**Background**

A builder of plasma equipment makes matching networks that sit between a 13.56 MHz generator and a process chamber. An operator tunes each network by hand until the reflected power is least, notes the setting, and returns to it later. The network needs an RF variable vacuum capacitor with a turns-counting dial.

**Goals**

- Adjustable from 50 pF or less to 900 pF or more.
- Works at 2.5 kV peak and passes a 4.5 kV peak test. Carries 60 A rms at 13.56 MHz.
- Turns with finger and thumb, at 0.15 N·m or less.
- Shows whole turns and parts of a turn. One division is worth 1 pF at most.
- Keeps its setting by itself, and can be secured so that a 0.1 N·m knock on the knob doesn't move it.
- Survives 0.25 N·m on the knob at either end of its range.
- Lasts 5,000 full sweeps with no service to the vacuum.

**Constraints**

- Room: 35 mm to each side of the shaft axis, and 210 mm high with the knob. Mass: 850 g at most.
- Live terminal: a flat busbar with three M3 screws on a 38 mm circle.
- Earthed terminal, on the panel side: a bracket with four M4 screws on a 42 mm square, and a 36 mm opening for the drive.
- Front panel: 2 mm thick, with a tab 1.8 mm wide and 2 mm high, 18 mm from the axis, to keep the dial from turning.
- A motor may later replace the dial, so the drive must offer a 6.35 mm control shaft with a flat.
- There is no coolant or forced air. Heat leaves through busbar and bracket, which stay below 60 °C.
- Volume: 3,000 a year. This is a premium component: stability and life come before price.

**Design reasoning**

**What the network asks**

The range is 850 pF, and one division may be worth 1 pF. With a hundred divisions to a turn, that means at least nine turns. Voltage sets the gap between the electrodes, the gap and the bay set their area, and the travel sets the length of everything above them. I rate the part a little above the brief, at 5 kV test, 3 kV working and 70 A.

**A small gap buys a short stroke**

At a gap of 0.25 mm the field is 5 kV / 0.25 mm = 20 kV/mm, which clean, polished copper in vacuum should hold. A 0.5 mm gap would be easier. But in the same ring, from 5 to 21 mm radius, it leaves about 12 turns of electrode and some 35 pF per mm of overlap. The stroke grows to about 25 mm, and a bellows worked equally hard grows from 52 mm of folds to about 145 mm. That breaks the 210 mm height.

**Two spirals instead of forty cups**

Concentric cups would give the same area, but need about twenty diameters on each side, each with its own tool. I wind one copper strip, 0.15 by 10 mm, into twenty turns at a pitch of 0.8 mm. A second identical spiral, turned half round, runs midway between the turns of the first: 0.4 − 0.15 = 0.25 mm.

The strip is about 1,618 mm long and works on both faces: 0.00885 × 2 × 1,618 / 0.25 = 115 pF per mm, or about 112 once the unpaired ends are taken off. At full mesh 8.7 mm overlap, giving 974 pF, plus an estimated 50 pF from edges and ends. Drawn out 9 mm, the tips stand 0.3 mm apart.

**Keeping the gap even**

Each spiral is brazed into a groove 0.5 mm deep, so the machined plate sets its pitch. An alumina pin in the fixed plate runs in the moving carrier with 0.03 mm of play. It still engages by more than 3 mm at the far end of travel, and 10.3 mm of it separates the two plates at full mesh.

Above, a steel sleeve slides in a bronze guide with 0.04 mm of play. The guide stands inside the bellows. The same guide placed wholly above the body would add about 50 mm and break the height limit.

**The bellows is seal, conductor and return spring**

No sliding seal keeps a vacuum for life, so a bellows of 316LN steel, 36 by 24 mm with 14 folds, joins carrier to end plate. It also carries the RF current. Bare steel would lose about seven times as much as copper, so each face gets 0.04 mm of copper, over twice the skin depth of 0.018 mm.

The bellows is 56 mm long when free, and works between 51.9 and 60.9 mm. The atmosphere pushes on its mean diameter with π/4 × 30² × 0.1 = 71 N. With the spring force this becomes an estimated 35 to 100 N, always toward full mesh. That returns the electrode and takes out backlash.

**A body that survives its own furnace**

The insulator is alumina, because borosilicate glass would soften in an 800 °C braze. From there to room temperature, copper shrinks about 0.4 mm more than alumina across 53.5 mm. The collars are therefore thin, soft copper with flat lips that can yield. The insulator is 50 mm long to house the bellows; voltage alone would ask for far less.

The flanges are brass, soldered on after sealing so that they stay half hard.

**Twelve turns, and stops that spare the seals**

An M8 × 0.75 screw gives the 9 mm stroke in twelve turns, about 83 pF each. Coarse M8 × 1.25 would give some 140 pF a turn and miss the 1 pF division. The lead angle is 1.8°, well below the friction angle, so the screw holds itself. At 100 N and a friction of 0.15, turning takes 100 × 3.76 × 0.205 = 77 N·mm.

Forced with 0.25 N·m at a friction of 0.1, the screw can push with about 450 N. At least capacitance the nut's flange meets two stop screws in the housing, and the force closes within the housing. At full mesh the flange lands on the guide's head, and the force closes through the housing's thread. Neither path crosses a ceramic seal. The bellows keeps the nut from turning, at under 3 MPa of shear.

The drive is metal up to the coupler, which suits an earthed terminal. The extension shaft above it is glass-fibre epoxy and insulates the dial.

**Reading turns and hundredths**

The hub's skirt carries a hundred ticks. A counting ring geared all the time would stand between marks for most of each turn. Here two teeth on the hub move an eight-tooth pinion a quarter turn, once a turn, and a round shoulder locks it otherwise. The pinion moves a forty-tooth ring by 18°, so twenty steps cover the twelve turns.

Marks alone would show that a setting had moved, but not which one it was. Both scales therefore have sunk numerals, 1.4 mm high as seen from the front: 0 to 90 by tens on the hub, and 0 to 12 on the ring, with 0 at full mesh. Paint is to fill marks and numerals, black on the hub and white on the ring; it isn't in the model yet. The ring moves on shortly before the hub comes round to 0, so just below 0 it already shows the next turn.

**Securing the setting**

A lever squeezes a polyurethane shoe by about 0.9 mm against a 14 mm drum on the hub, and stops 18° past dead centre. I estimate 30 N there: 30 × 0.8 × 7 = 0.17 N·m.

**Making 3,000 a year**

- Plates, carrier, guide, sleeve, nut, lead screw, housing, coupler and extension shaft are turned. The spiral grooves are spark-eroded.
- Insulator and pin are fired alumina, ground to size and metallised where they are brazed. The bellows is formed, then copper plated.
- Collars and dial cover are each deep drawn from one thickness, with rounded bends. The upper collar's lip is then lapped from 0.8 to 0.6 mm.
- The flat flanges are laser cut and need no tool. The exhaust tube is sawn from soft copper tube.
- The dial base and hub have many levels and are die cast in zinc, with draft; fits, circlip groove and thread are machined afterwards.
- Knob, lever, pinion, ring and pinch-off cap are moulded. The shoe is die cut.
- The thrust bearing, set screws and circlips are bought.

**Order of assembly**

1. Braze spirals, pin and sleeve at 900 °C.
2. Stand the fixed plate in the lower collar and the bellows on the carrier. Mesh the spirals on the pin while they are in view. Add insulator, upper collar with exhaust tube, and end plate, and braze at 800 °C, where the first joints stay solid.
3. Pump, bake and pinch off the exhaust tube. Solder the flanges, and glue the cap over the pinch-off.
4. Press in the greased guide, which could not have gone through the furnace. Fit the nut and its lock screws, the housing with lead screw, bearing and circlip, then the stop screws.
5. Fit coupler, shaft and dial. The shaft's upper end is round, so the scale can be zeroed at the full-mesh stop.

**Check against the brief**

- 900 pF: met, 974 pF from overlap alone.
- 50 pF: about 30 estimated, to be tested.
- 4.5 kV test and 2.5 kV working: to be tested. The pin's two fits can narrow the gap to 0.22 mm, or 20.5 kV/mm at 4.5 kV.
- 60 A, cooled by its mountings: to be tested. I estimate 30 W of loss at 70 A, so 22 W at 60 A. The temperatures inside, with both mountings at 60 °C, have to be worked out first.
- Turning torque: 0.08 N·m from the thread, so 0.15 should hold; to be tested with the dial.
- Division: met, 0.83 pF.
- Showing turns and parts of a turn: met, by numerals on the ring for turns and on the hub for hundredths.
- Holding by itself: met, by a lead angle of 1.8° against a friction angle of 5.7° at a friction of 0.1. The 0.1 N·m knock: to be tested.
- 0.25 N·m at the ends: to be tested. The stop screws' points see about 55 MPa.
- 5,000 sweeps: to be tested, and the main risk. I estimate 260 MPa in the bellows, against a yield of 300 cold but about 210 hot. It may take a slight set, and this stays open: before release the bellows needs more folds, for which 24 mm of height are left, and a fatigue life calculated for the hot state.
- Room: met. With the flange square to the room, the pinch-off cap reaches furthest, 31 mm of 35, and the height is 185.5 mm of 210.
- Mass: met, 730 g of 850.
- Busbar and bracket: the fit is met. The 5.7 mm between lower flange and collar takes M3 nuts, and the housing is 30 mm across in the 36 mm opening. Between two rigid mountings heat can strain the seals, so the buyer must be asked to accept a flexible strap at one terminal. Neither strap nor mounting instructions are in the model yet.
- Panel: met. There are 3.7 mm between coupler and dial, and the tab's slot is 2 mm wide. Without the tab the dial neither counts nor brakes.
- Control shaft: met, 6.32 mm with a flat.
- Stability: not shown. The drift in capacitance as the body warms needs a calculation.
- Price: not costed.

One trade-off remains: a leaking body is replaced, not repaired. One hazard is still open: the upper terminal must be earthed while the metal dial is fitted, and the buyer has yet to confirm a fixed earth for bracket and panel.

Should that earth come loose, a steel extension shaft could put up to 2.5 kV on the operator's fingers through the metal dial. That is why this shaft is glass-fibre epoxy. Its grip under the set screws, and the 1.7 mm left between coupler and panel, still have to be tested.

design.py (build123d, millimetres) builds the pieces and their assembly, and ends with product, the parts list, where each made piece names the folder of its shop programs. Its other words: bodies: what moves as one, the first standing still; joins: how the copies of a body hold; joints: a tree, each at 0 in the pose drawn; holds_by: the pair that keeps a setting, or hand, or load; stops: copies that meet at the end of a range; couples: gears, screws, belts and cables; followers: pushed along until they touch; springs: their two ends; order: each copy with the way it comes from, and how far; show: about six seconds of the product at work; stands: false if it is held, hung or bolted down; mounted: what a wall, door or bench holds; pushed: stays until it is moved on; bends: pressed aside as the other moves; part_of: the larger machine; yearly: how many are made in a year; spec: the ratings, loads, sizes and flows of such a product; fills: oil, gas, sand, potting or vacuum in a vessel, not drawn; tolerances: datums, sizes and fits that matter, by piece. Part 1 of 2:

FILE: design.py
"""RF variable vacuum capacitor, 50 to 1000 pF, 5/3 kV, with a turns-counting dial."""

from math import acos, atan2, cos, degrees, pi, radians, sin, tan

from build123d import *


PLAY = 0.05  # running fits and braze gaps, taken off the shaft
LOOSE, ROOM = 0.2, 0.3  # cut, cast and moulded fits; between pieces that pass each other
COARSE = {3: 0.5, 5: 0.8}  # ISO 261 pitches
FINE, FINE_DEPTH = 1, 0.7  # fine threads: pitch, and depth of relief and lead-in
CLIP_GROOVES = {8: (7.6, 0.9), 10: (9.6, 1.1)}  # DIN 471: diameter, width
CLIPS = {8: (0.8, 1.5, 3.2, 1.2), 10: (1, 1.8, 3.3, 1.5)}  # DIN 471: thickness, back, lug, hole

# Terminals
FOOT_D, FOOT_T, FOOT_BORE = 50, 1, 10
FOOT_PCD, FOOT_HOLE, FOOT_HOLES = 38, 3.5, 3  # busbar face: clearance for M3
FLANGE_W, FLANGE_T, FLANGE_R = 54, 1.5, 6.5
FLANGE_PITCH, FLANGE_HOLE = 42, 4.5  # bracket face: clearance for M4

# Vacuum envelope
INSULATOR_D, INSULATOR_H, INSULATOR_CHAMFER = 53.5, 50, 0.2
INSULATOR_BORE = 45
COLLAR_T, LIP_R, KNEE_R, CROWN_R = 0.6, 0.6, 5, 1.8
LOWER_D, LOWER_H, LOWER_KNEE, LOWER_STEP, STEP_R = 46, 12.3, 8.6, 1, 1.2
UPPER_D, UPPER_H, UPPER_KNEE, UPPER_CROWN_D = 49.5, 22.5, 11.5, 36.5
UPPER_T = 0.8  # its lip is lapped down to the lower collar's thickness, for a seal 1.9 wide
STEM_D, STEM_H = 22, 5.7
PLATE_D, PLATE_T, PLATE_CHAMFER = 43, 4, 3
END_D, END_T, END_CHAMFER = 34.5, 3, 0.4
END_BOSS_D, END_BOSS_H = 30, 6.5
SPIGOT_D, SPIGOT_H, SPIGOT_RELIEF = 27, 11.5, 1.5  # M27 x 1; its six turns are as strong as the wall under them
REGISTER_D, REGISTER_H = 27.5, 2  # centres the flange and the housing
EXHAUST_Z = 15.2  # on the upper collar's cone
EXHAUST_D, EXHAUST_WALL, FLARE_D, FLARE_T = 4, 0.5, 7.2, 0.3
EXHAUST_TAIL = 60  # joins the pump, and is severed by the pinch-off
PINCH_FROM, PINCH_TO, PINCH_END, PINCH_W = 2, 5.5, 6, 6.2
PINCH_T, CAP_SLOT = 0.3, 1.2  # the two walls are squeezed by 70% and weld cold; their room in the cap
CAP_ROWS = [(0, 8.2, 7.4), (2.5, 8.15, 6), (5.5, 8, 3.7), (6.9, 7.9, 2.4), (7.6, 7.2, 0.7)]  # height, length, width

# Electrodes: each spiral stands in a groove, and a ceramic pin centres one plate on the other
STRIP_T, STRIP_H, GAP, SPIRAL_R, HALF_TURNS = 0.15, 10, 0.25, 5, 40
GROOVE_W, GROOVE_DEPTH, GROOVE_RUN_ON = 0.18, 0.5, 10  # it runs on by so many degrees past the strip's end
TIP_GAP = 0.8  # at full mesh: 8.7 mm of overlap at 112 pF a mm, and some 50 pF from edges and ends
PIN_D, PIN_L, PIN_SEAT, PIN_PLAY, PIN_FLUTE = 6, 30, 7, 0.03, 1
PIN_METAL = 0.025  # molybdenum-manganese and nickel round the pin's brazed end
OVERRUN = 0.4  # without its nut, the plunger rests on the pin so far past full mesh, with the spirals' edges clear
CARRIER_T, CARRIER_H, SOCKET_D, SOCKET_L = 2.5, 16, 15, 12.5

# Bellows: 260 MPa at the stops against an annealed yield of 300; it loses 11 W at 70 A
BELLOWS_D, BELLOWS_BORE, BELLOWS_WALL, BELLOWS_FOLDS, BELLOWS_FREE = 36, 24, 0.1, 14, 56
CUFF_L = 2  # a cuff at each end is brazed over a spigot
BELLOWS_COPPER = 0.04  # plated on each face, inside the cuffs too

# Guide: pressed in and greased once the body is sealed
SLEEVE_D, SLEEVE_PLAY, SLEEVE_BORE, SLEEVE_THREAD_L = 18, 0.04, 14, 17
GUIDE_D, GUIDE_L, GUIDE_HEAD_D, GUIDE_HEAD_H = 22, 68, 24, 2
GUIDE_TIGHT, GUIDE_SEAT_L = 0.03, 20
GUIDE_RELIEF_D, GUIDE_RELIEF_L, VENT_D, VENT_DOWN = 18.5, 29, 2, 27

# Drive: atmosphere and bellows load the oiled, self-locking screw one way with 35 to 100 N; 83 pF a turn
SHAFT_D, SHAFT_PLAY, SHAFT_FLAT = 6.35, 0.03, 2.7  # quarter-inch control shaft; axis to flat
SCREW_D, LEAD, TURNS, TURNS_OUT = 8, 0.75, 12, 4
SCREW_L, JOURNAL_L, RELIEF_D, RELIEF_L, CENTRE_L = 47, 10.5, 6.8, 2.5, 2
SCREW_COLLAR_D, SCREW_COLLAR_H, STUB_L = 11.5, 2.5, 9
NUT_D, NUT_L, NUT_NECK_L = 12, 15, 2
NUT_FLANGE_D, NUT_FLANGE_T, NUT_TRIM, LOCK_PCD = 25, 4, 1, 15
BEARING_D, BEARING_W = 16, 5  # thrust ball bearing F8-16M
HOUSING_D, HOUSING_H, HOUSING_TOP_D, HOUSING_CHAMFER_H = 30, 39, 25, 4
HOUSING_THREAD_L, HOUSING_ROOF, STOP_PCD = 12, 8, 22.2
GRUB_D, LOCK_L, STOP_L, KNOB_SCREW_L = 3, 5, 12, 8
COUPLER_D, COUPLER_L, COUPLER_PITCH, COUPLER_SCREW_D, COUPLER_SCREW_L = 12, 19, 9.5, 5, 4  # the screws take the whole wall and stand proud
EXTENSION_L, FLAT_L, DIAL_GAP = 33, 8, 3.7
EDGE = 0.3  # broken edges
SCREWS_ANGLE, DIAL_ANGLE = -113, -138  # set screws and brake, from +x

# Dial: heights from its panel face, the brake along +x
COVER_D, COVER_T, COVER_RIM_H, COVER_H, COVER_CROWN_D, COVER_R = 46, 0.6, 7.7, 10.7, 33.5, 1.5
COVER_HOLE, COVER_SLOT_W, COVER_SLOT_H = 32, 15, 3.1  # the hole clears the pinion's long teeth
WINDOW_R, WINDOW_L, WINDOW_W, INDEX_D = 19.2, 3, 5, 1
BASE_RIM_R, BASE_RECESS, WELL_R, WELL_Z = 20.5, 2.6, 9.5, 4.2
FLOOR_Z, DECK_R, DECK_Z, KERB_R, KERB_Z = 4.1, 10.7, 6.2, 21.2, 5.6
PAD = [(8.7, 3), (20, 9), (24, 9)]  # half outline of the pad under the brake
LUG_ANGLE, LUG_R, LUG_W, TAB_SLOT_W, TAB_SLOT_R = 135, 16.5, 6, 2, 21  # takes the panel's locating tab
RIM_BOSS_D, RIM_BOSS_ANGLES = 3.5, (180, 320)
PINION_POST_D, PINION_SEAT_D, PIVOT_D = 2.4, 5, 4
DRAFT, CAST_R = 1.5, 0.4  # cast and moulded pieces
JOURNAL_D, HUB_Z, HUB_STEM_D, HUB_TOP, HUB_CORE_R, HUB_CORE_Z = 10, 2.4, 13, 20, 11, 12.3
DRUM_R, TEETH_Z, SHOULDER_Z, SHOULDER_R = 7, 8, 9.5, 9.5
SKIRT_R, SKIRT_Z, SKIRT_EDGE, TICKS, TICK_W, TICK_DEPTH = 15.4, 10.9, 0.6, 100, 0.3, 0.15
LONG_TICK, SHORT_TICK, NUMERAL_PLACE = 0.4, 0.25, 0.7  # shares of a scale's width
NUMERAL_H, NUMERAL_W, NUMERAL_LINE, NUMERAL_PITCH = 1.4, 0.9, 0.2, 1.2
BARS = [(2, 0), (1, 1), (-1, 1), (-2, 0), (-1, -1), (1, -1), (0, 0)]  # of a digit: quarters of its height up, halves of its width to the right
DIGITS = ["012345", "12", "01346", "01236", "1256", "02356", "023456", "012", "0123456", "012356"]  # the bars of 0 to 9
KNOB_Z, KNOB_D, KNOB_WAIST_D, KNOB_TOP_D, KNOB_WAIST, KNOB_H = 13.8, 25, 23.4, 21.8, 4.7, 11.5
KNOB_RIBS, RIB_DEPTH, KNOB_LAND = 100, 0.25, 0.6
KNOB_WALL, KNOB_BOSS_WALL, KNOB_SCREW_Z, KNOB_HOLE = 1.5, 1, 2.6, 3.4

# Counter: stub teeth, two of them moved each turn
MODULE, PRESSURE_ANGLE, ADDENDUM, DEDENDUM, BACKLASH = 0.75, 30, 0.7, 0.85, 0.15
HUB_TEETH, PINION_TEETH, RING_TEETH, ROOT_R = 24, 8, 40, 0.2
CARRY_END = 27  # degrees by which the hub's two teeth have passed the pinion when the scale reads zero
RING_R, RING_WALL, RING_TEETH_Z, RING_TOP, RING_FACE_R, RING_EDGE_Z = 21.05, 1.3, 7.6, 8.9, 17.7, 7.5

# Brake: the lever's nose leaves its hollow in the shoe (95 Shore A), squeezes it 0.9 against the drum, and stops well past centre
LEVER_W, LEVER_T, LEVER_Z, LEVER_L, GRIP_L, GRIP_H, GRIP_RIBS = 4, 1.8, 1, 13, 2.2, 4.8, 6
PIVOT_R, SWING, PAST_CENTRE, LEVER_BOSS_R, CAM_R, CAM_THROW = 14, 30, 18, 3.1, 1.4, 2.9
SHOE_R, SHOE_W, SHOE_T, SHOE_RIB, SHOE_RIB_L = 10.8, 7, 1.5, 1.2, 2.8
SHOE_ARM, SHOE_WRAP = 1, 270  # two arms reach round the drum, under the hub, and keep the shoe there in any position

# Places that follow from the sizes
STROKE, LIFT = TURNS * LEAD, TURNS_OUT * LEAD
INSULATOR_Z = FOOT_T + STEM_H + LOWER_H
UPPER_Z = INSULATOR_Z + INSULATOR_H
END_Z = UPPER_Z + UPPER_H
SPIGOT_TOP = END_Z + END_T + SPIGOT_H
HOUSING_Z = END_Z + END_T + FLANGE_T
HOUSING_TOP = HOUSING_Z + HOUSING_H
HOUSING_BORE = SPIGOT_D - FINE
FIXED_Z = FOOT_T + STEM_H + COLLAR_T + PLATE_T
CARRIER_Z = FIXED_Z - GROOVE_DEPTH + STRIP_H + TIP_GAP + LIFT
PIN_Z = FIXED_Z - PIN_SEAT
PIN_SEAT_D = PIN_D + 2 * PIN_METAL
PIN_BORE_L = PIN_Z + PIN_L + OVERRUN - (CARRIER_Z - LIFT)
CUFF_SPIGOT_D = BELLOWS_BORE - 2 * BELLOWS_COPPER - PLAY
BELLOWS_Z = CARRIER_Z + CARRIER_T
BELLOWS_L = END_Z - END_BOSS_H - BELLOWS_Z
GUIDE_TOP = SPIGOT_TOP + GUIDE_HEAD_H
NUT_Z = GUIDE_TOP + LIFT
SLEEVE_L = NUT_Z - NUT_TRIM - BELLOWS_Z - CUFF_L
COUPLER_Z = HOUSING_TOP + SCREW_COLLAR_H
COUPLER_SCREWS = [(COUPLER_L + side * COUPLER_PITCH) / 2 for side in (-1, 1)]
DIAL_Z = COUPLER_Z + COUPLER_L + DIAL_GAP
BASE_D = COVER_D - 2 * COVER_T - LOOSE
PINION_X = -MODULE * (HUB_TEETH + PINION_TEETH) / 2
SCREW_CLIP_Z = -HOUSING_ROOF - LOOSE - CLIP_GROOVES[SCREW_D][1]
HUB_CLIP_Z = WELL_Z - PLAY - CLIP_GROOVES[JOURNAL_D][1]
SPIRAL_RADII = [SPIRAL_R + k * (STRIP_T + GAP) for k in range(HALF_TURNS)]
CONE = atan2((UPPER_D - UPPER_CROWN_D) / 2, UPPER_H - UPPER_KNEE)
EXHAUST = Plane((0, (EXHAUST_Z - UPPER_KNEE) * tan(CONE) - UPPER_D / 2, EXHAUST_Z),
                x_dir=(0, sin(CONE), cos(CONE)), z_dir=(0, -cos(CONE), sin(CONE)))
SLOPE = tan(radians(DRAFT))
UP, DOWN = (Align.CENTER, Align.CENTER, Align.MIN), (Align.CENTER, Align.CENTER, Align.MAX)


def revolved(points):
    """A solid of revolution about z from (radius, z) corners; a third number rounds the corner."""
    with BuildPart() as body:
        with BuildSketch(Plane.XZ) as section:
            Polygon(*[point[:2] for point in points], align=None)
            for r, z, radius in (point for point in points if len(point) == 3):
                fillet(section.vertices().sort_by_distance((r, z))[0], radius)
        revolve(axis=Axis.Z)
    return body.part


def drawn(points, radii, thickness):
    """A deep-drawn shell from the corners of its outside, rim first."""
    with BuildPart() as shell:
        with BuildSketch(Plane.XZ):
            with BuildLine():
                FilletPolyline(*points, radius=radii)
                offset(amount=thickness, side=Side.LEFT)
            make_face()
        revolve(axis=Axis.Z)
    return shell.part


def lower_shell():
    r = LOWER_D / 2
    corners = [(INSULATOR_D / 2, COLLAR_T), (r, COLLAR_T), (r, LOWER_KNEE), (r - LOWER_STEP, LOWER_KNEE + LOWER_STEP),
               (r - LOWER_STEP, LOWER_H), (0, LOWER_H)]
    return drawn(corners, [STEP_R, STEP_R, LIP_R, CROWN_R], COLLAR_T)


def upper_shell(thickness=UPPER_T):
    r = UPPER_D / 2
    corners = [(INSULATOR_D / 2, COLLAR_T), (r, COLLAR_T), (r, UPPER_KNEE), (UPPER_CROWN_D / 2, UPPER_H), (0, UPPER_H)]
    return drawn(corners, [LIP_R, KNEE_R, CROWN_R], thickness)


def cover_shell():
    return drawn([(COVER_D / 2, 0), (COVER_D / 2, COVER_RIM_H), (COVER_CROWN_D / 2, COVER_H), (0, COVER_H)], COVER_R, COVER_T)


def tooth(teeth, inner, outer, extra=0):
    """An involute tooth along +x between two radii, thicker than half a pitch by extra."""
    pitch_r, angle = MODULE * teeth / 2, radians(PRESSURE_ANGLE)
    flank = []
    for r in (inner, pitch_r, outer):
        roll = acos(min(1, pitch_r * cos(angle) / r))
        half = (pi * MODULE / 2 + extra) / (2 * pitch_r) + tan(angle) - angle - tan(roll) + roll
        flank.append((r * cos(half), r * sin(half)))
    other = [(x, -y) for x, y in flank]
    with BuildSketch() as outline:
        with BuildLine():
            ThreePointArc(*other)
            RadiusArc(other[2], flank[2], -outer)
            ThreePointArc(*flank[::-1])
            Line(flank[0], other[0])
        make_face()
    return outline.sketch


def tick(edge, top, share):
    """A groove up a conical scale, from its edge over a share of the way to its top."""
    (r0, z0), (r1, z1) = edge, [a + share * (b - a) for a, b in zip(edge, top)]
    with BuildPart() as mark:
        with BuildSketch(Plane.XZ):
            Polygon((r0, z0 - TICK_DEPTH), (r0 + TICK_W, z0 - TICK_DEPTH), (r1, z1 + 1), (r1, z1 - TICK_DEPTH), align=None)
        extrude(amount=TICK_W / 2, both=True)
    return mark.part


def numerals(edge, top, numbers):
    """Grooves for numbers on a conical scale, given by their angles; they stand upright with the index on top."""
    (r0, z0), (r1, z1) = edge, top
    middle, high, wide = r0 + NUMERAL_PLACE * (r1 - r0), NUMERAL_H - NUMERAL_LINE, NUMERAL_W - NUMERAL_LINE
    level, upright = [], []
    for angle, number in numbers.items():
        digits = str(number)
        for place, digit in enumerate(digits):
            aside = (place - (len(digits) - 1) / 2) * NUMERAL_PITCH
            for bar in DIGITS[int(digit)]:
                up, right = BARS[int(bar)]
                spot = Rot(0, 0, angle) * Pos(middle + up * high / 4, -aside - right * wide / 2, 0)
                (upright if right else level).append(spot)
    with BuildPart() as figures:
        with BuildSketch():
            with Locations(level):
                Rectangle(NUMERAL_LINE, NUMERAL_W)
            with Locations(upright):
                Rectangle(high / 2 + NUMERAL_LINE, NUMERAL_LINE)
        extrude(amount=2 * z1)
        add(revolved([(r0, z0 - TICK_DEPTH), (r0, z1 + TICK_DEPTH), (r1, z1 + TICK_DEPTH), (r1, z1 - TICK_DEPTH)]), mode=Mode.INTERSECT)
    return figures.part


def groove(root, width, z):
    """What a grooving tool takes from a shaft, from z upward."""
    with BuildPart() as ring:
        with BuildSketch(Plane.XY.offset(z)):
            Circle(root)
            Circle(root / 2, mode=Mode.SUBTRACT)
        extrude(amount=width)
    return ring.part


def spiral(width, run_on=0):
    """A two-centre spiral band; a second one, turned half round, runs midway between its turns."""
    with BuildSketch() as band:
        with BuildLine():
            for k, r in enumerate(SPIRAL_RADII):
                centre = (-(-1) ** k * (STRIP_T + GAP) / 2, 0)
                CenterArc(centre, r + (STRIP_T - width) / 2, 180 * (k % 2), 180 + run_on * (k == HALF_TURNS - 1))
            offset(amount=width, side=Side.RIGHT)
        make_face()
    return band.sketch


def make_lower_flange():
    with BuildPart() as flange:
        with BuildSketch():
            Circle(FOOT_D / 2)
            Circle(FOOT_BORE / 2, mode=Mode.SUBTRACT)
            with PolarLocations(FOOT_PCD / 2, FOOT_HOLES, start_angle=-90):
                Circle(FOOT_HOLE / 2, mode=Mode.SUBTRACT)
        extrude(amount=FOOT_T)
    return flange.part


def make_upper_flange():
    with BuildPart() as flange:
        with BuildSketch():
            RectangleRounded(FLANGE_W, FLANGE_W, FLANGE_R)
            Circle((REGISTER_D + LOOSE) / 2, mode=Mode.SUBTRACT)
            with GridLocations(FLANGE_PITCH, FLANGE_PITCH, 2, 2):
                Circle(FLANGE_HOLE / 2, mode=Mode.SUBTRACT)
        extrude(amount=FLANGE_T)
    return flange.part


def make_fixed_plate():
    with BuildPart() as plate:
        Cylinder(PLATE_D / 2, PLATE_T, align=DOWN)
        chamfer(plate.edges().sort_by(Axis.Z)[0], PLATE_CHAMFER)
        Cylinder((STEM_D - PLAY) / 2, FIXED_Z - FOOT_T, align=DOWN)
        Cylinder((FOOT_BORE - LOOSE) / 2, FIXED_Z, align=DOWN)
        Hole(PIN_SEAT_D / 2, PIN_SEAT)
        extrude(spiral(GROOVE_W, GROOVE_RUN_ON), GROOVE_DEPTH, dir=(0, 0, -1), mode=Mode.SUBTRACT)
    return plate.part


def make_lower_collar():
    with BuildPart() as collar:
        add(lower_shell())
        Hole(STEM_D / 2)
    return collar.part


def make_upper_collar():
    with BuildPart() as collar:
        add(upper_shell())
        split(bisect_by=Plane.XY)  # the lapped seal face
        Hole(END_BOSS_D / 2)
        with BuildSketch(EXHAUST):
            Circle(EXHAUST_D / 2 + PLAY)
        extrude(amount=2 * UPPER_T, both=True, mode=Mode.SUBTRACT)
    return collar.part


def make_insulator():
    with BuildPart() as insulator:
        Cylinder(INSULATOR_D / 2, INSULATOR_H, align=UP)
        Hole(INSULATOR_BORE / 2)
        chamfer(insulator.edges().filter_by(GeomType.CIRCLE), INSULATOR_CHAMFER)
    return insulator.part


def make_electrode():
    with BuildPart() as electrode:
        extrude(spiral(STRIP_T), STRIP_H, dir=(0, 0, 1))
    return electrode.part


def make_centring_pin():
    with BuildPart() as pin:
        Cylinder((PIN_D - PIN_PLAY) / 2, PIN_L, align=UP)
        chamfer(pin.edges().filter_by(GeomType.CIRCLE), EDGE)
        with Locations((0, PIN_D / 2)):  # the flute vents both blind holes
            Hole(PIN_FLUTE / 2)
    return pin.part


def make_carrier():
    with BuildPart() as carrier:
        Cylinder((SOCKET_D - PLAY) / 2, CARRIER_H, align=UP)
        Cylinder(CUFF_SPIGOT_D / 2, CARRIER_T + CUFF_L, align=UP)
        Cylinder(PLATE_D / 2, CARRIER_T, align=UP)
        rims = carrier.edges().filter_by(GeomType.CIRCLE)
        chamfer([*rims.sort_by(SortBy.RADIUS)[-2:], rims.sort_by(Axis.Z)[-1]], EDGE)
        Cylinder(PIN_D / 2, PIN_BORE_L, align=UP, mode=Mode.SUBTRACT)
        extrude(Rot(0, 0, 180) * spiral(GROOVE_W, GROOVE_RUN_ON), GROOVE_DEPTH, dir=(0, 0, 1), mode=Mode.SUBTRACT)
    return carrier.part


def make_bellows():
    with BuildPart() as bellows:
        Cylinder(BELLOWS_D / 2, BELLOWS_L, align=UP)
        Hole(BELLOWS_BORE / 2)
    return bellows.part


def make_sleeve():
    with BuildPart() as sleeve:
        Cylinder((SLEEVE_D - SLEEVE_PLAY) / 2, SLEEVE_L, align=DOWN)
        chamfer(sleeve.edges().sort_by(Axis.Z)[-1], EDGE)
        Hole(NUT_D / 2)
        with Locations((0, 0, -SLEEVE_L)):
            Cylinder(SLEEVE_BORE / 2, SLEEVE_L - SLEEVE_THREAD_L, align=UP, mode=Mode.SUBTRACT)
            Cylinder(SOCKET_D / 2, SOCKET_L, align=UP, mode=Mode.SUBTRACT)
    return sleeve.part


def make_guide():
    body, seat, seat_end = (GUIDE_D - LOOSE) / 2, (GUIDE_D + GUIDE_TIGHT) / 2, -GUIDE_HEAD_H - GUIDE_SEAT_L
    with BuildPart() as guide:
        add(revolved([(0, 0), (0, -GUIDE_L), (body - EDGE, -GUIDE_L), (body, EDGE - GUIDE_L), (body, seat_end - EDGE), (seat, seat_end),
                      (seat, -GUIDE_HEAD_H), (GUIDE_HEAD_D / 2, -GUIDE_HEAD_H), (GUIDE_HEAD_D / 2, 0)]))
        CounterBoreHole(SLEEVE_D / 2, GUIDE_RELIEF_D / 2, GUIDE_RELIEF_L)
        with Locations(Pos(0, 0, -VENT_DOWN) * Rot(0, 90, 0)):  # lets the bellows breathe
            Cylinder(VENT_D / 2, GUIDE_D, align=UP, mode=Mode.SUBTRACT)
    return guide.part


def make_end_plate():
    land = END_T + FLANGE_T + REGISTER_H
    with BuildPart() as plate:
        Cylinder(END_D / 2, END_T, align=UP)
        chamfer(plate.edges().sort_by(Axis.Z)[0], END_CHAMFER)
        Cylinder((REGISTER_D - PLAY) / 2, land, align=UP)
        Cylinder(SPIGOT_D / 2, END_T + SPIGOT_H, align=UP)
        chamfer(plate.edges().sort_by(Axis.Z)[-1], FINE_DEPTH)
        add(groove(SPIGOT_D - 2 * FINE_DEPTH, SPIGOT_RELIEF, land), mode=Mode.SUBTRACT)
        Cylinder((END_BOSS_D - PLAY) / 2, END_BOSS_H, align=DOWN)
        Cylinder(CUFF_SPIGOT_D / 2, END_BOSS_H + CUFF_L, align=DOWN)
        Hole(GUIDE_D / 2)
    return plate.part


def make_exhaust_tube():
    lining = EXHAUST.to_local_coords(upper_shell(UPPER_T + FLARE_T) - upper_shell())
    bore = EXHAUST_D - 2 * EXHAUST_WALL
    walls_meet = PINCH_FROM + (PINCH_TO - PINCH_FROM) * bore / (EXHAUST_D - PINCH_T)
    with BuildPart() as tube:
        Cylinder(FLARE_D / 2, EXHAUST_D, align=DOWN)  # flared against the collar's inside, for the braze
        add(lining, mode=Mode.INTERSECT)
        for wall, end, width, thickness, mode in ((0, PINCH_TO, PINCH_W, PINCH_T, Mode.ADD),
                                                  (EXHAUST_WALL, walls_meet, pi * bore / 2, PLAY / 2, Mode.SUBTRACT)):
            with Locations((0, 0, PINCH_FROM)):
                Cylinder(EXHAUST_D / 2 - wall, PINCH_FROM + UPPER_T + FLARE_T / 2 + wall, align=DOWN, mode=mode)
            with BuildSketch(Plane.XY.offset(PINCH_FROM)):
                Circle(EXHAUST_D / 2 - wall)
            with BuildSketch(Plane.XY.offset(end)):
                Ellipse(width / 2, thickness / 2)
            loft(mode=mode)
        with BuildSketch(Plane.XY.offset(PINCH_TO)):  # the cold weld
            Ellipse(PINCH_W / 2, PINCH_T / 2)
        extrude(amount=PINCH_END - PINCH_TO)
    return tube.part


def make_pinch_cap():
    with BuildPart() as cap:
        for z, length, width in CAP_ROWS:
            with BuildSketch(Plane.XY.offset(z)):
                Ellipse(length / 2, width / 2)
        loft()
        for z, width in ((0, EXHAUST_D), (PINCH_FROM, EXHAUST_D), (PINCH_TO, CAP_SLOT), (PINCH_END + PLAY, CAP_SLOT)):
            room = PLAY + (PINCH_END - z) * SLOPE
            with BuildSketch(Plane.XY.offset(z)):
                Ellipse(PINCH_W / 2 + room, width / 2 + room)
        loft(ruled=True, mode=Mode.SUBTRACT)
    return cap.part


def make_drive_nut():
    with BuildPart() as nut:
        with Locations((0, 0, -NUT_NECK_L)):
            Cylinder(NUT_D / 2, NUT_L - NUT_NECK_L, align=DOWN)
        chamfer(nut.edges().sort_by(Axis.Z)[0], FINE_DEPTH)
        Cylinder(NUT_D / 2 - FINE_DEPTH, NUT_NECK_L, align=DOWN)
        Cylinder(NUT_FLANGE_D / 2, NUT_FLANGE_T, align=UP)
        Hole(SCREW_D / 2)
        with PolarLocations(LOCK_PCD / 2, 2):
            Hole(GRUB_D / 2)
    return nut.part


def make_housing():
    with BuildPart() as housing:
        add(revolved([(0, 0), (HOUSING_D / 2, 0), (HOUSING_D / 2, HOUSING_H - HOUSING_CHAMFER_H),
                      (HOUSING_TOP_D / 2, HOUSING_H), (0, HOUSING_H)]))
        Cylinder(HOUSING_BORE / 2, HOUSING_H - HOUSING_ROOF, align=UP, mode=Mode.SUBTRACT)
        chamfer(housing.edges().group_by(Axis.Z)[0], EDGE)
        Cylinder(SPIGOT_D / 2, HOUSING_THREAD_L, align=UP, mode=Mode.SUBTRACT)
        Cylinder(REGISTER_D / 2, REGISTER_H + FINE, align=UP, mode=Mode.SUBTRACT)
        with Locations((0, 0, HOUSING_H)):
            CounterBoreHole(SCREW_D / 2, (BEARING_D + LOOSE) / 2, BEARING_W)  # the hole guides the screw; the bearing centres itself
            with PolarLocations(STOP_PCD / 2, 2):
                Hole(GRUB_D / 2)
    return housing.part


def make_lead_screw():
    with BuildPart() as screw:
        with Locations((0, 0, -SCREW_L)):
            Cylinder(SCREW_D / 2, SCREW_L - JOURNAL_L - RELIEF_L, align=UP)
        chamfer(screw.edges().sort_by(Axis.Z)[0], (SCREW_D - RELIEF_D) / 2)
        Cylinder(RELIEF_D / 2, JOURNAL_L + RELIEF_L, align=DOWN)
        Cylinder((SCREW_D - SHAFT_PLAY) / 2, JOURNAL_L, align=DOWN)
        add(groove(*CLIP_GROOVES[SCREW_D], SCREW_CLIP_Z), mode=Mode.SUBTRACT)
        Cylinder(SCREW_COLLAR_D / 2, SCREW_COLLAR_H, align=UP)
        Cylinder((SHAFT_D - SHAFT_PLAY) / 2, SCREW_COLLAR_H + STUB_L, align=UP)
        chamfer(screw.edges().sort_by(Axis.Z)[-1], EDGE)
        with Locations((SHAFT_FLAT + SHAFT_D / 2, 0, SCREW_COLLAR_H + STUB_L)):
            Box(SHAFT_D, SHAFT_D, FLAT_L, align=DOWN, mode=Mode.SUBTRACT)
        with Locations((0, 0, -SCREW_L)):  # 60 degree centre
            Cone(CENTRE_L * tan(radians(30)), 0, CENTRE_L, align=UP, mode=Mode.SUBTRACT)
    return screw.part


def make_coupler():
    with BuildPart() as coupler:
        Cylinder(COUPLER_D / 2, COUPLER_L, align=UP)
        chamfer(coupler.edges().filter_by(GeomType.CIRCLE), EDGE)
        Hole(SHAFT_D / 2)
        with Locations([Pos(0, 0, z) * Rot(0, 90, 0) for z in COUPLER_SCREWS]):
            Cylinder(COUPLER_SCREW_D / 2, COUPLER_D, align=UP, mode=Mode.SUBTRACT)
    return coupler.part


def make_extension_shaft():
    with BuildPart() as shaft:
        Cylinder((SHAFT_D - SHAFT_PLAY) / 2, EXTENSION_L, align=UP)
        chamfer(shaft.edges().filter_by(GeomType.CIRCLE), EDGE)
        with Locations((SHAFT_FLAT + SHAFT_D / 2, 0, 0)):  # the upper end stays round, so that the dial can be zeroed
            Box(SHAFT_D, SHAFT_D, FLAT_L, align=UP, mode=Mode.SUBTRACT)
    return shaft.part


def make_dial_base():
    with BuildPart() as pads:  # under the floor: brake pad, locating lug and feet
        with BuildSketch():
            Polygon(*[(x, -y) for x, y in PAD], *PAD[::-1], align=None)
            with PolarLocations(LUG_R, 1, LUG_ANGLE):
                Rectangle(BASE_D / 2 - LUG_R, LUG_W, align=(Align.MIN, Align.CENTER))
            with Locations([Rot(0, 0, angle) for angle in RIM_BOSS_ANGLES]), Locations((BASE_RIM_R - RIM_BOSS_D / 4, 0)):
                Circle(RIM_BOSS_D / 2)
        extrude(amount=WELL_Z, taper=-DRAFT)
        add(revolved([(0, 0), (KERB_R, 0), (KERB_R, BASE_RECESS), (DECK_R, BASE_RECESS), (WELL_R, DECK_Z), (0, DECK_Z)]), mode=Mode.INTERSECT)
    with BuildPart() as base:
        add(revolved([(0, WELL_Z), (WELL_R - PLAY, WELL_Z, CAST_R), (WELL_R, BASE_RECESS), (BASE_RIM_R - LOOSE, BASE_RECESS, CAST_R),
                      (BASE_RIM_R, 0), (BASE_D / 2, 0), (BASE_D / 2 - KERB_Z * SLOPE, KERB_Z), (KERB_R + PLAY, KERB_Z),
                      (KERB_R, FLOOR_Z), (DECK_R + LOOSE, FLOOR_Z, CAST_R), (DECK_R, DECK_Z), (0, DECK_Z)]))
        add(pads.part)
        with BuildSketch():  # slot for the panel's tab
            with PolarLocations(LUG_R, 1, LUG_ANGLE):
                SlotOverall(2 * (TAB_SLOT_R - LUG_R), TAB_SLOT_W)
        extrude(amount=BASE_RECESS, taper=DRAFT, mode=Mode.SUBTRACT)
        with BuildSketch(Plane.XY.offset(LEVER_Z)):  # the lever's pocket; its slanted walls are the stops
            near = LEVER_W / 2 / cos(radians(SWING))
            far = near + LEVER_L * tan(radians(SWING))
            Polygon((PIVOT_R, -near), (PIVOT_R + LEVER_L, -far), (PIVOT_R + LEVER_L, far), (PIVOT_R, near), align=None)
        extrude(amount=DECK_Z, taper=-DRAFT, mode=Mode.SUBTRACT)
        with Locations((PIVOT_R, 0, LEVER_Z)):
            sweep_r = CAM_THROW + CAM_R + ROOM
            Cone(sweep_r, sweep_r + DECK_Z * SLOPE, DECK_Z, align=UP, mode=Mode.SUBTRACT)
        for x, d, foot, top in ((PIVOT_R, PIVOT_D, LEVER_Z, RING_TEETH_Z - ROOM), (PINION_X, PINION_SEAT_D, FLOOR_Z, DECK_Z),
                                (PINION_X, PINION_POST_D, DECK_Z, SKIRT_Z - ROOM)):
            with Locations((x, 0, foot)):
                Cone(d / 2, d / 2 - (top - foot) * SLOPE / 2, top - foot, align=UP)
        with BuildSketch(Plane.XY.offset(DECK_Z + SHOE_T)):  # ribs guide the shoe closely and take its drag
            with Locations((SHOE_R - ROOM - SHOE_RIB_L / 2, 0)), GridLocations(0, SHOE_W + 2 * PLAY + SHOE_RIB, 1, 2):
                Rectangle(SHOE_RIB_L, SHOE_RIB)
        extrude(amount=FLOOR_Z - DECK_Z - SHOE_T, taper=-DRAFT)
        Hole(JOURNAL_D / 2)
    return base.part


def make_dial_cover():
    with BuildPart() as cover:
        add(cover_shell())
        with BuildSketch():
            Circle(COVER_HOLE / 2)
            with Locations((-COVER_HOLE / 2, 0)):  # index for both scales
                Circle(INDEX_D / 2)
            with Locations((-WINDOW_R, 0)):
                RectangleRounded(WINDOW_L, WINDOW_W, COVER_T)
        extrude(amount=2 * COVER_H, mode=Mode.SUBTRACT)
        with Locations((COVER_D / 2, 0)):
            Box(COVER_SLOT_W, COVER_SLOT_W, COVER_SLOT_H, align=UP, mode=Mode.SUBTRACT)
    return cover.part


def hub_casting(stock=0.0):
    """The hub before it is bored, grooved and tapped, with stock on its journal."""
    root = MODULE * HUB_TEETH / 2 - DEDENDUM
    journal = (JOURNAL_D - PLAY) / 2
    edge, top = (SKIRT_R, SKIRT_Z + SKIRT_EDGE), (KNOB_D / 2, KNOB_Z)
    long_tick, short_tick = tick(edge, top, LONG_TICK), tick(edge, top, SHORT_TICK)
    driver, carry = tooth(HUB_TEETH, root - LOOSE, SHOULDER_R, -BACKLASH), Plane.XY.rotated((0, 0, 180 - CARRY_END))
    with BuildPart() as hub:
        add(revolved([(0, HUB_Z), (journal + stock / 2, HUB_Z), (journal + stock, DECK_Z + PLAY), (DRUM_R - PLAY, DECK_Z + PLAY),
                      (DRUM_R, TEETH_Z), (root, TEETH_Z), (root, SKIRT_Z), (SKIRT_R, SKIRT_Z), edge, top, (HUB_CORE_R + LOOSE, KNOB_Z),
                      (HUB_CORE_R, HUB_CORE_Z, CAST_R), (HUB_STEM_D / 2 + (KNOB_Z - HUB_CORE_Z) * SLOPE, HUB_CORE_Z, CAST_R),
                      (HUB_STEM_D / 2 - (HUB_TOP - KNOB_Z) * SLOPE, HUB_TOP), (0, HUB_TOP)]))
        with BuildSketch(carry.offset(SHOULDER_Z)):  # locking shoulder, slotted between the two teeth
            Circle(SHOULDER_R)
            Polygon((0, 0), *[(SKIRT_R, side * SKIRT_R * tan(pi / HUB_TEETH)) for side in (-1, 1)], align=None, mode=Mode.SUBTRACT)
        extrude(amount=SKIRT_Z - SHOULDER_Z)
        with BuildSketch(carry.offset(TEETH_Z)):
            for side in (-1, 1):
                add(driver, rotation=side * 180 / HUB_TEETH)
        extrude(amount=SKIRT_Z - TEETH_Z)
        add([Rot(0, 0, 360 * k / TICKS) * (short_tick if k % 5 else long_tick) for k in range(TICKS)], mode=Mode.SUBTRACT)
        add(numerals(edge, top, {180 + 360 * k / TICKS: k for k in range(0, TICKS, 10)}), mode=Mode.SUBTRACT)
    return hub.part


def make_dial_hub():
    with BuildPart() as hub:
        add(hub_casting())
        Hole(SHAFT_D / 2)
        add(groove(*CLIP_GROOVES[JOURNAL_D], HUB_CLIP_Z), mode=Mode.SUBTRACT)
        with Locations(Pos(0, 0, KNOB_Z + KNOB_SCREW_Z) * Rot(0, -90, 0)):
            Cylinder(GRUB_D / 2, KNOB_D, align=UP, mode=Mode.SUBTRACT)
    return hub.part


def knob_moulding():
    lean = degrees(atan2((KNOB_WAIST_D - KNOB_TOP_D) / 2, KNOB_H - KNOB_WAIST))
    roof, socket = KNOB_H - KNOB_WALL, (HUB_STEM_D + LOOSE) / 2
    with BuildPart() as knob:
        add(revolved([(KNOB_D / 2, 0), (KNOB_D / 2 - KNOB_LAND * SLOPE, KNOB_LAND), (KNOB_WAIST_D / 2, KNOB_WAIST),
                      (KNOB_TOP_D / 2, KNOB_H, CAST_R), (0, KNOB_H), (0, roof), (socket - roof * SLOPE, roof, CAST_R), (socket, 0),
                      (socket + KNOB_BOSS_WALL, 0), (socket + KNOB_BOSS_WALL + roof * SLOPE / 2, roof, CAST_R),
                      (KNOB_TOP_D / 2 - KNOB_WALL, roof, CAST_R), (KNOB_D / 2 - KNOB_WALL, 0)]))
        with PolarLocations(KNOB_WAIST_D / 2, KNOB_RIBS), Locations(Pos(0, 0, KNOB_WAIST) * Rot(0, -lean, 0)):
            Cylinder(RIB_DEPTH, KNOB_H, align=UP, mode=Mode.SUBTRACT)
    return knob.part


def make_knob():
    with BuildPart() as knob:
        add(knob_moulding())
        with Locations(Pos(0, 0, KNOB_SCREW_Z) * Rot(0, -90, 0)):  # for the set screw and its key
            Cylinder(KNOB_HOLE / 2, KNOB_D, align=UP, mode=Mode.SUBTRACT)
    return knob.part


def make_pinion():
    pitch_r, height = MODULE * PINION_TEETH / 2, SKIRT_Z - ROOM - DECK_Z
    outline = tooth(PINION_TEETH, pitch_r - DEDENDUM - PLAY, pitch_r + ADDENDUM)
    with BuildPart() as pinion:
        for count, length in ((PINION_TEETH, RING_TOP - DECK_Z), (PINION_TEETH // 2, height)):  # every second tooth is long
            with BuildSketch() as teeth:
                Circle(pitch_r - DEDENDUM)
                with PolarLocations(0, count, 360 / PINION_TEETH):
                    add(outline)
                fillet([v for v in teeth.vertices() if Vector(v).length < pitch_r and abs(v.Y) > PLAY], ROOT_R)
            extrude(amount=length)
        Hole((PINION_POST_D + LOOSE) / 2)
    return pinion.part


def make_counting_ring():
    pitch_r = MODULE * RING_TEETH / 2
    edge, top = (RING_R - PLAY, RING_EDGE_Z), (RING_FACE_R, RING_TOP)
    space, mark = tooth(RING_TEETH, pitch_r - DEDENDUM, pitch_r + DEDENDUM, BACKLASH), tick(edge, top, LONG_TICK)
    with BuildPart() as ring:
        add(revolved([(RING_R - RING_WALL, FLOOR_Z), (RING_R, FLOOR_Z), edge, top, (pitch_r - ADDENDUM, RING_TOP),
                      (pitch_r - ADDENDUM, RING_TEETH_Z), (RING_FACE_R - LOOSE, RING_TEETH_Z, CAST_R),
                      (RING_R - RING_WALL - LOOSE, RING_EDGE_Z - RING_WALL / 2, CAST_R)]))
        with BuildSketch() as spaces:
            with PolarLocations(0, RING_TEETH):
                add(space)
            fillet([v for v in spaces.vertices() if Vector(v).length > pitch_r], ROOT_R)
        extrude(amount=RING_TOP, mode=Mode.SUBTRACT)
        with PolarLocations(0, RING_TEETH // 2):
            add(mark, mode=Mode.SUBTRACT)
        # the ring turns against the hub, and is drawn with the screw TURNS_OUT from full mesh
        add(numerals(edge, top, {180 + (TURNS_OUT - n) * 720 / RING_TEETH: n for n in range(TURNS + 1)}), mode=Mode.SUBTRACT)
    return ring.part


def make_brake_lever():
    with BuildPart() as lever:
        with Locations((LEVER_L / 2 - GRIP_L / 4, 0)):
            Box(LEVER_L - GRIP_L / 2, LEVER_W, LEVER_T, align=UP)
        with BuildSketch():
            with Locations((LEVER_L - GRIP_L / 2, 0)):
                Rectangle(GRIP_L, LEVER_W)
            with Locations((LEVER_L, 0)), GridLocations(0, LEVER_W / (GRIP_RIBS + 0.5), 1, GRIP_RIBS):
                RegularPolygon(LOOSE, 4, mode=Mode.SUBTRACT)
        extrude(amount=GRIP_H, taper=DRAFT / 2)
        for throw, r, top in ((0, LEVER_BOSS_R, RING_TEETH_Z - ROOM), (CAM_THROW, CAM_R, RING_TOP)):  # boss, and a nose taller than the shoe
            with PolarLocations(throw, 1, 180 + SWING - PAST_CENTRE):
                Cone(r + (top - LEVER_Z) * SLOPE / 2, r, top - LEVER_Z, align=UP)
        Hole((PIVOT_D + LOOSE) / 2)
    return lever.part


def make_brake_shoe():
    with BuildPart() as shoe:
        with BuildSketch():
            Rectangle(SHOE_R + ROOM, SHOE_W, align=(Align.MIN, Align.CENTER))
            Circle(SHOE_R, mode=Mode.INTERSECT)
            Circle(DRUM_R + PLAY, mode=Mode.SUBTRACT)
            with BuildLine(mode=Mode.PRIVATE):
                arms = CenterArc((0, 0), DRUM_R + LOOSE + SHOE_ARM / 2, -SHOE_WRAP / 2, SHOE_WRAP)
            SlotArc(arms, SHOE_ARM)
            with Locations((PIVOT_R, 0)), PolarLocations(CAM_THROW, 1, 180 + 2 * SWING - PAST_CENTRE):  # holds the lever released
                Circle(CAM_R + PLAY, mode=Mode.SUBTRACT)
        extrude(amount=SHOE_T)
    return shoe.part


def make_set_screw(d, length):
    """ISO 4026."""
    with BuildPart() as screw:
        Cylinder(d / 2, length, align=DOWN)
        chamfer(screw.edges().filter_by(GeomType.CIRCLE), 0.12 * d)
        with BuildSketch():
            RegularPolygon(d / 4, 6, major_radius=False)
        extrude(amount=-2, mode=Mode.SUBTRACT)
    return screw.part


def make_bearing_race(outside, bore):
    with BuildPart() as ring:
        Cylinder(outside / 2, BEARING_W / 2, align=UP)
        Hole(bore / 2)
    return ring.part


def make_circlip(shaft_d):
    """DIN 471."""
    thickness, back, lug, hole = CLIPS[shaft_d]
    inner, gap, lug_w = CLIP_GROOVES[shaft_d][0] / 2, shaft_d / 4, 2 * hole
    with BuildPart() as clip:
        with BuildSketch():
            with Locations((0, 0.2 * back)):
                Circle(inner + 0.8 * back)
            Rectangle(gap + 2 * lug_w, shaft_d, align=(Align.CENTER, Align.MAX))
            Circle(inner + lug, mode=Mode.INTERSECT)
            Circle(inner, mode=Mode.SUBTRACT)
            Rectangle(gap, shaft_d, align=(Align.CENTER, Align.MAX), mode=Mode.SUBTRACT)
            with Locations((0, -inner - lug / 3)), GridLocations(gap + lug_w, 0, 2, 1):
                Circle(hole / 2, mode=Mode.SUBTRACT)
        extrude(amount=thickness)
    return clip.part

if __name__ == "__main__":
    electrode = make_electrode()
    lock_screw, stop_screw = make_set_screw(GRUB_D, LOCK_L), make_set_screw(GRUB_D, STOP_L)
    coupler_screw = make_set_screw(COUPLER_SCREW_D, COUPLER_SCREW_L)
    shaft = Rot(0, 0, SCREWS_ANGLE)
    dial = Pos(0, 0, DIAL_Z) * Rot(0, 0, DIAL_ANGLE)
    assembly = Compound(children=[
        Location((0, 0, 0)) * make_lower_flange(),  # Lower flange-1
        Location((0, 0, FIXED_Z)) * make_fixed_plate(),  # Fixed plate-1
        Location((0, 0, INSULATOR_Z), (180, 0, 0)) * make_lower_collar(),  # Lower collar-1
        Location((0, 0, INSULATOR_Z)) * make_insulator(),  # Insulator-1
        Location((0, 0, UPPER_Z)) * make_upper_collar(),  # Upper collar-1
        Location((0, 0, UPPER_Z)) * EXHAUST.location * make_exhaust_tube(),  # Exhaust tube-1
        Location((0, 0, UPPER_Z)) * EXHAUST.location * make_pinch_cap(),  # Pinch cap-1
        Location((0, 0, PIN_Z)) * make_centring_pin(),  # Centring pin-1
        Location((0, 0, FIXED_Z - GROOVE_DEPTH)) * electrode,  # Electrode-1
        Location((0, 0, CARRIER_Z + GROOVE_DEPTH - STRIP_H), (0, 0, 180)) * electrode,  # Electrode-2
        Location((0, 0, CARRIER_Z)) * make_carrier(),  # Carrier-1
        Location((0, 0, BELLOWS_Z)) * make_bellows(),  # Bellows-1
        Location((0, 0, NUT_Z - NUT_TRIM)) * make_sleeve(),  # Sleeve-1
        Location((0, 0, END_Z)) * make_end_plate(),  # End plate-1
        Location((0, 0, GUIDE_TOP)) * make_guide(),  # Guide-1
        Location((0, 0, END_Z + END_T)) * make_upper_flange(),  # Upper flange-1
        Location((0, 0, NUT_Z), (0, 0, 90)) * make_drive_nut(),  # Drive nut-1
        *[Location((0, side * LOCK_PCD / 2, NUT_Z - NUT_TRIM + LOCK_L)) * lock_screw for side in (-1, 1)],  # Lock screw
        Location((0, 0, HOUSING_Z)) * make_housing(),  # Housing-1
        *[Location((side * STOP_PCD / 2, 0, GUIDE_TOP + STROKE + NUT_FLANGE_T + STOP_L)) * stop_screw for side in (-1, 1)],  # Stop screw
        Location((0, 0, HOUSING_TOP - BEARING_W)) * make_bearing_race(BEARING_D, SCREW_D + LOOSE),  # Bearing lower race-1
        Location((0, 0, HOUSING_TOP - BEARING_W / 2)) * make_bearing_race(BEARING_D - LOOSE, SCREW_D),  # Bearing upper race-1
        shaft * Location((0, 0, HOUSING_TOP)) * make_lead_screw(),  # Lead screw-1
        shaft * Location((0, 0, HOUSING_TOP + SCREW_CLIP_Z + PLAY)) * make_circlip(SCREW_D),  # Drive circlip-1
        shaft * Location((0, 0, COUPLER_Z)) * make_coupler(),  # Coupler-1
        *[shaft * Location((SHAFT_FLAT + COUPLER_SCREW_L, 0, COUPLER_Z + z), (0, 90, 0)) * coupler_screw for z in COUPLER_SCREWS],  # Coupler screw
        shaft * Location((0, 0, COUPLER_Z + COUPLER_L / 2)) * make_extension_shaft(),  # Extension shaft-1
        dial * make_dial_base(),  # Dial base-1
        dial * make_dial_cover(),  # Dial cover-1
        dial * make_counting_ring(),  # Counting ring-1
        dial * Location((PINION_X, 0, DECK_Z)) * make_pinion(),  # Pinion-1
        dial * Location((PIVOT_R, 0, LEVER_Z), (0, 0, SWING)) * make_brake_lever(),  # Brake lever-1
        dial * Location((0, 0, DECK_Z)) * make_brake_shoe(),  # Brake shoe-1
        dial * make_dial_hub(),  # Dial hub-1
        dial * Location((0, 0, HUB_CLIP_Z + PLAY)) * make_circlip(JOURNAL_D),  # Dial circlip-1
        dial * Location((0, 0, KNOB_Z)) * make_knob(),  # Knob-1
        dial * Location(((SHAFT_PLAY - SHAFT_D) / 2 - KNOB_SCREW_L, 0, KNOB_Z + KNOB_SCREW_Z), (0, -90, 0)) * make_set_screw(GRUB_D, KNOB_SCREW_L),  # Knob screw-1
    ])


def around(angle, r=1, z=0):
    return [r * cos(radians(angle)), r * sin(radians(angle)), z]


def made(folder, material, finish, **more):
    return {"folder": folder, "material": material, "finish": finish, **more}


def thread(male, d, pitch, z0, z1):
    return {"male": male, "d": d, "pitch": pitch, "from": [0, 0, z0], "to": [0, 0, z1]}


def circlip(shaft_d, grams):
    root, width = CLIP_GROOVES[shaft_d]
    return {"bought": f"shaft circlip DIN 471 {shaft_d} x {CLIPS[shaft_d][0]}, groove {root} x {width}", "material": "spring steel",
            "finish": "blackened spring steel", "grams": grams, "flexible": True}


def put(*copies, way=(0, 0, 1), travel=30):
    return {"put": list(copies), "from": list(way), "travel": travel}


product = {
    "name": "RF variable vacuum capacitor with counting dial",
    "yearly": 3000,
    "part_of": "RF matching network",
    "stands": False,  # bolted in for use; on a bench it stands on its lower flange up to a tilt of 21 degrees
    # the upper flange is the earthed terminal: housing, lead screw and coupler are joined to it in metal, and only the lower end is live;
    # the extension shaft insulates the dial, should that earth come loose
    "mounted": ["Upper flange-1", "Dial base-1"],  # the dial base only lies against the panel, on its tab
    "pieces": {
        "Lower flange": made("lower_flange", "brass C260", "silver"),
        "Upper flange": made("upper_flange", "brass C260", "silver"),
        "Fixed plate": made("fixed_plate", "copper OFHC", "silver"),
        "End plate": made("end_plate", "copper OFHC", "silver", threads=[
            thread(True, SPIGOT_D, FINE, END_T + FLANGE_T + REGISTER_H + SPIGOT_RELIEF, END_T + SPIGOT_H)]),
        "Lower collar": made("lower_collar", "copper OFHC", "silver"),
        "Upper collar": made("upper_collar", "copper OFHC", "silver"),
        "Insulator": made("insulator", "ceramic Al2O3", "white glaze"),
        "Electrode": made("electrode", "copper OFHC", "copper"),
        "Centring pin": made("centring_pin", "ceramic Al2O3", "white ceramic"),
        "Carrier": made("carrier", "copper OFHC", "copper"),
        "Bellows": made("bellows", "stainless steel 316LN", "copper"),  # its copper skin carries the RF current and the heat
        "Sleeve": made("sleeve", "stainless steel 304L", "stainless steel", threads=[thread(False, NUT_D, FINE, 0, -SLEEVE_THREAD_L)]),
        "Guide": made("guide", "phosphor bronze", "bronze"),
        "Exhaust tube": made("exhaust_tube", "copper OFHC", "copper", set=True),
        "Pinch cap": made("pinch_cap", "rubber EPDM", "black rubber"),
        "Drive nut": made("drive_nut", "phosphor bronze", "bronze", threads=[
            thread(True, NUT_D, FINE, -NUT_NECK_L, -NUT_L), thread(False, SCREW_D, LEAD, NUT_FLANGE_T, -NUT_L)]),
        "Lead screw": made("lead_screw", "stainless steel 303", "stainless steel", threads=[
            thread(True, SCREW_D, LEAD, -JOURNAL_L - RELIEF_L, -SCREW_L)]),
        "Housing": made("housing", "aluminium 6061-T6", "#a82830 anodised", threads=[thread(False, SPIGOT_D, FINE, 0, HOUSING_THREAD_L)]),
        "Coupler": made("coupler", "aluminium 6061-T6", "aluminium"),
        "Extension shaft": made("extension_shaft", "glass-fibre epoxy G10", "#b9bd7e plastic"),
        "Dial base": made("dial_base", "zinc", "#99925e chromate"),
        "Dial cover": made("dial_cover", "aluminium 3003-H14", "aluminium"),
        "Dial hub": made("dial_hub", "zinc", "nickel"),
        "Knob": made("knob", "ABS", "black plastic"),
        "Pinion": made("pinion", "PA6", "white plastic"),
        "Counting ring": made("counting_ring", "acetal (POM)", "black plastic"),
        "Brake lever": made("brake_lever", "PBT-GF30", "black plastic"),
        "Brake shoe": made("brake_shoe", "rubber PU", "black rubber"),
        **{f"Bearing {side} race": {"bought": "thrust ball bearing F8-16M, 8 x 16 x 5", "material": "bearing steel 100Cr6",
                                    "finish": "steel", "grams": 2} for side in ("lower", "upper")},
        "Lock screw": {"bought": f"ISO4026 M{GRUB_D}x{LOCK_L}"},
        "Stop screw": {"bought": f"ISO4026 M{GRUB_D}x{STOP_L}"},
        "Knob screw": {"bought": f"ISO4026 M{GRUB_D}x{KNOB_SCREW_L}", "finish": "blackened steel"},
        "Coupler screw": {"bought": f"ISO4026 M{COUPLER_SCREW_D}x{COUPLER_SCREW_L}", "finish": "blackened steel"},
        "Drive circlip": circlip(SCREW_D, 0.2),
        "Dial circlip": circlip(JOURNAL_D, 0.4),
    },
    "tolerances": {  # the guide is 0.01 to 0.05 tight; the plated cuffs and the metallised pin keep their braze gaps
        "Guide": {"features": [{"at": [0, (GUIDE_D + GUIDE_TIGHT) / 2, -GUIDE_HEAD_H - GUIDE_SEAT_L / 2], "size": "js7"}]},
        "End plate": {"features": [{"at": [0, GUIDE_D / 2, 0], "size": "JS7"},
                                   {"at": [0, CUFF_SPIGOT_D / 2, -END_BOSS_H - CUFF_L / 2], "size": "h8"}]},
        "Carrier": {"features": [{"at": [0, CUFF_SPIGOT_D / 2, CARRIER_T + CUFF_L / 2], "size": "h8"}]},
        "Fixed plate": {"features": [{"at": [0, -PIN_SEAT_D / 2, -PIN_SEAT / 2], "size": "H7"}]},
    },
    "bodies": {
        "frame": ["Insulator-1", "Dial base-1"],  # without the panel's tab the dial base turns with its hub, and neither counts nor brakes
        "screw": ["Lead screw-1", "Bearing upper race-1", "Drive circlip-1", "Coupler-1", "Coupler screw-1", "Coupler screw-2",
                  "Extension shaft-1", "Dial hub-1", "Dial circlip-1", "Knob-1", "Knob screw-1"],
        "plunger": ["Sleeve-1", "Carrier-1", "Electrode-2", "Drive nut-1", "Lock screw-1", "Lock screw-2"],
        "pinion": ["Pinion-1"],
        "ring": ["Counting ring-1"],
        "lever": ["Brake lever-1"],
    },
    "joins": [
        *[[a, b, "braze"] for a, b in [  # first, at 900 C; the silver-copper-palladium filler isn't drawn
            ("Electrode-1", "Fixed plate-1"), ("Centring pin-1", "Fixed plate-1"), ("Electrode-2", "Carrier-1"), ("Sleeve-1", "Carrier-1")]],
        *[[a, b, "braze"] for a, b in [  # then at 800 C, where the first joints stay solid; the silver-copper filler isn't drawn
            ("Fixed plate-1", "Lower collar-1"), ("Lower collar-1", "Insulator-1"), ("Upper collar-1", "Insulator-1"),
            ("Exhaust tube-1", "Upper collar-1"), ("End plate-1", "Upper collar-1"), ("Bellows-1", "End plate-1")]],
        ["Guide-1", "End plate-1", "press"],
        ["Lower flange-1", "Fixed plate-1", "solder"],  # tin-silver, on the sealed body, so that both flanges stay half hard
        ["Upper flange-1", "End plate-1", "solder"],
        ["Pinch cap-1", "Exhaust tube-1", "glue"],
        *[[a, b, "glue"] for a, b in [  # screwed in, with a thread lock that a tool undoes
            ("Housing-1", "End plate-1"), ("Lock screw-1", "Drive nut-1"), ("Lock screw-2", "Drive nut-1"),
            ("Stop screw-1", "Housing-1"), ("Stop screw-2", "Housing-1"), ("Coupler screw-1", "Coupler-1"),
            ("Coupler screw-2", "Coupler-1"), ("Knob screw-1", "Dial hub-1")]],
        ["Dial cover-1", "Dial base-1", "glue"],
        ["Knob-1", "Dial hub-1", "glue"],
    ],
    "joints": [
        {"name": "tune", "type": "hinge", "on": "frame", "moves": "screw", "at": [0, 0, HOUSING_TOP - BEARING_W / 2], "axis": [0, 0, -1],
         "range": [-360 * TURNS_OUT, 360 * (TURNS - TURNS_OUT)]},  # past full mesh a third of a turn takes up the circlip's play
        {"name": "lift", "type": "slide", "on": "frame", "moves": "plunger", "at": [0, 0, UPPER_Z], "axis": [0, 0, 1],
         "range": [-LIFT, STROKE - LIFT]},  # the guide is round; the bellows keeps the plunger from turning
        {"name": "carry", "type": "hinge", "on": "frame", "moves": "pinion", "at": around(DIAL_ANGLE, PINION_X, DIAL_Z + TEETH_Z), "axis": [0, 0, 1]},
        {"name": "count", "type": "hinge", "on": "frame", "moves": "ring", "at": [0, 0, DIAL_Z + KERB_Z], "axis": [0, 0, 1]},
        {"name": "brake", "type": "hinge", "on": "frame", "moves": "lever", "at": around(DIAL_ANGLE, PIVOT_R, DIAL_Z + FLOOR_Z), "axis": [0, 0, -1],
         "range": [0, 2 * SWING], "holds_by": ["Brake shoe-1", "Brake lever-1"]},
    ],
    "stops": [
        {"joint": "lift", "at": -LIFT, "between": ["Drive nut-1", "Guide-1"]},
        {"joint": "lift", "at": STROKE - LIFT, "between": ["Drive nut-1", "Stop screw-1"]},
        {"joint": "brake", "at": 0, "between": ["Brake lever-1", "Dial base-1"]},
        {"joint": "brake", "at": 2 * SWING, "between": ["Brake lever-1", "Dial base-1"]},
    ],
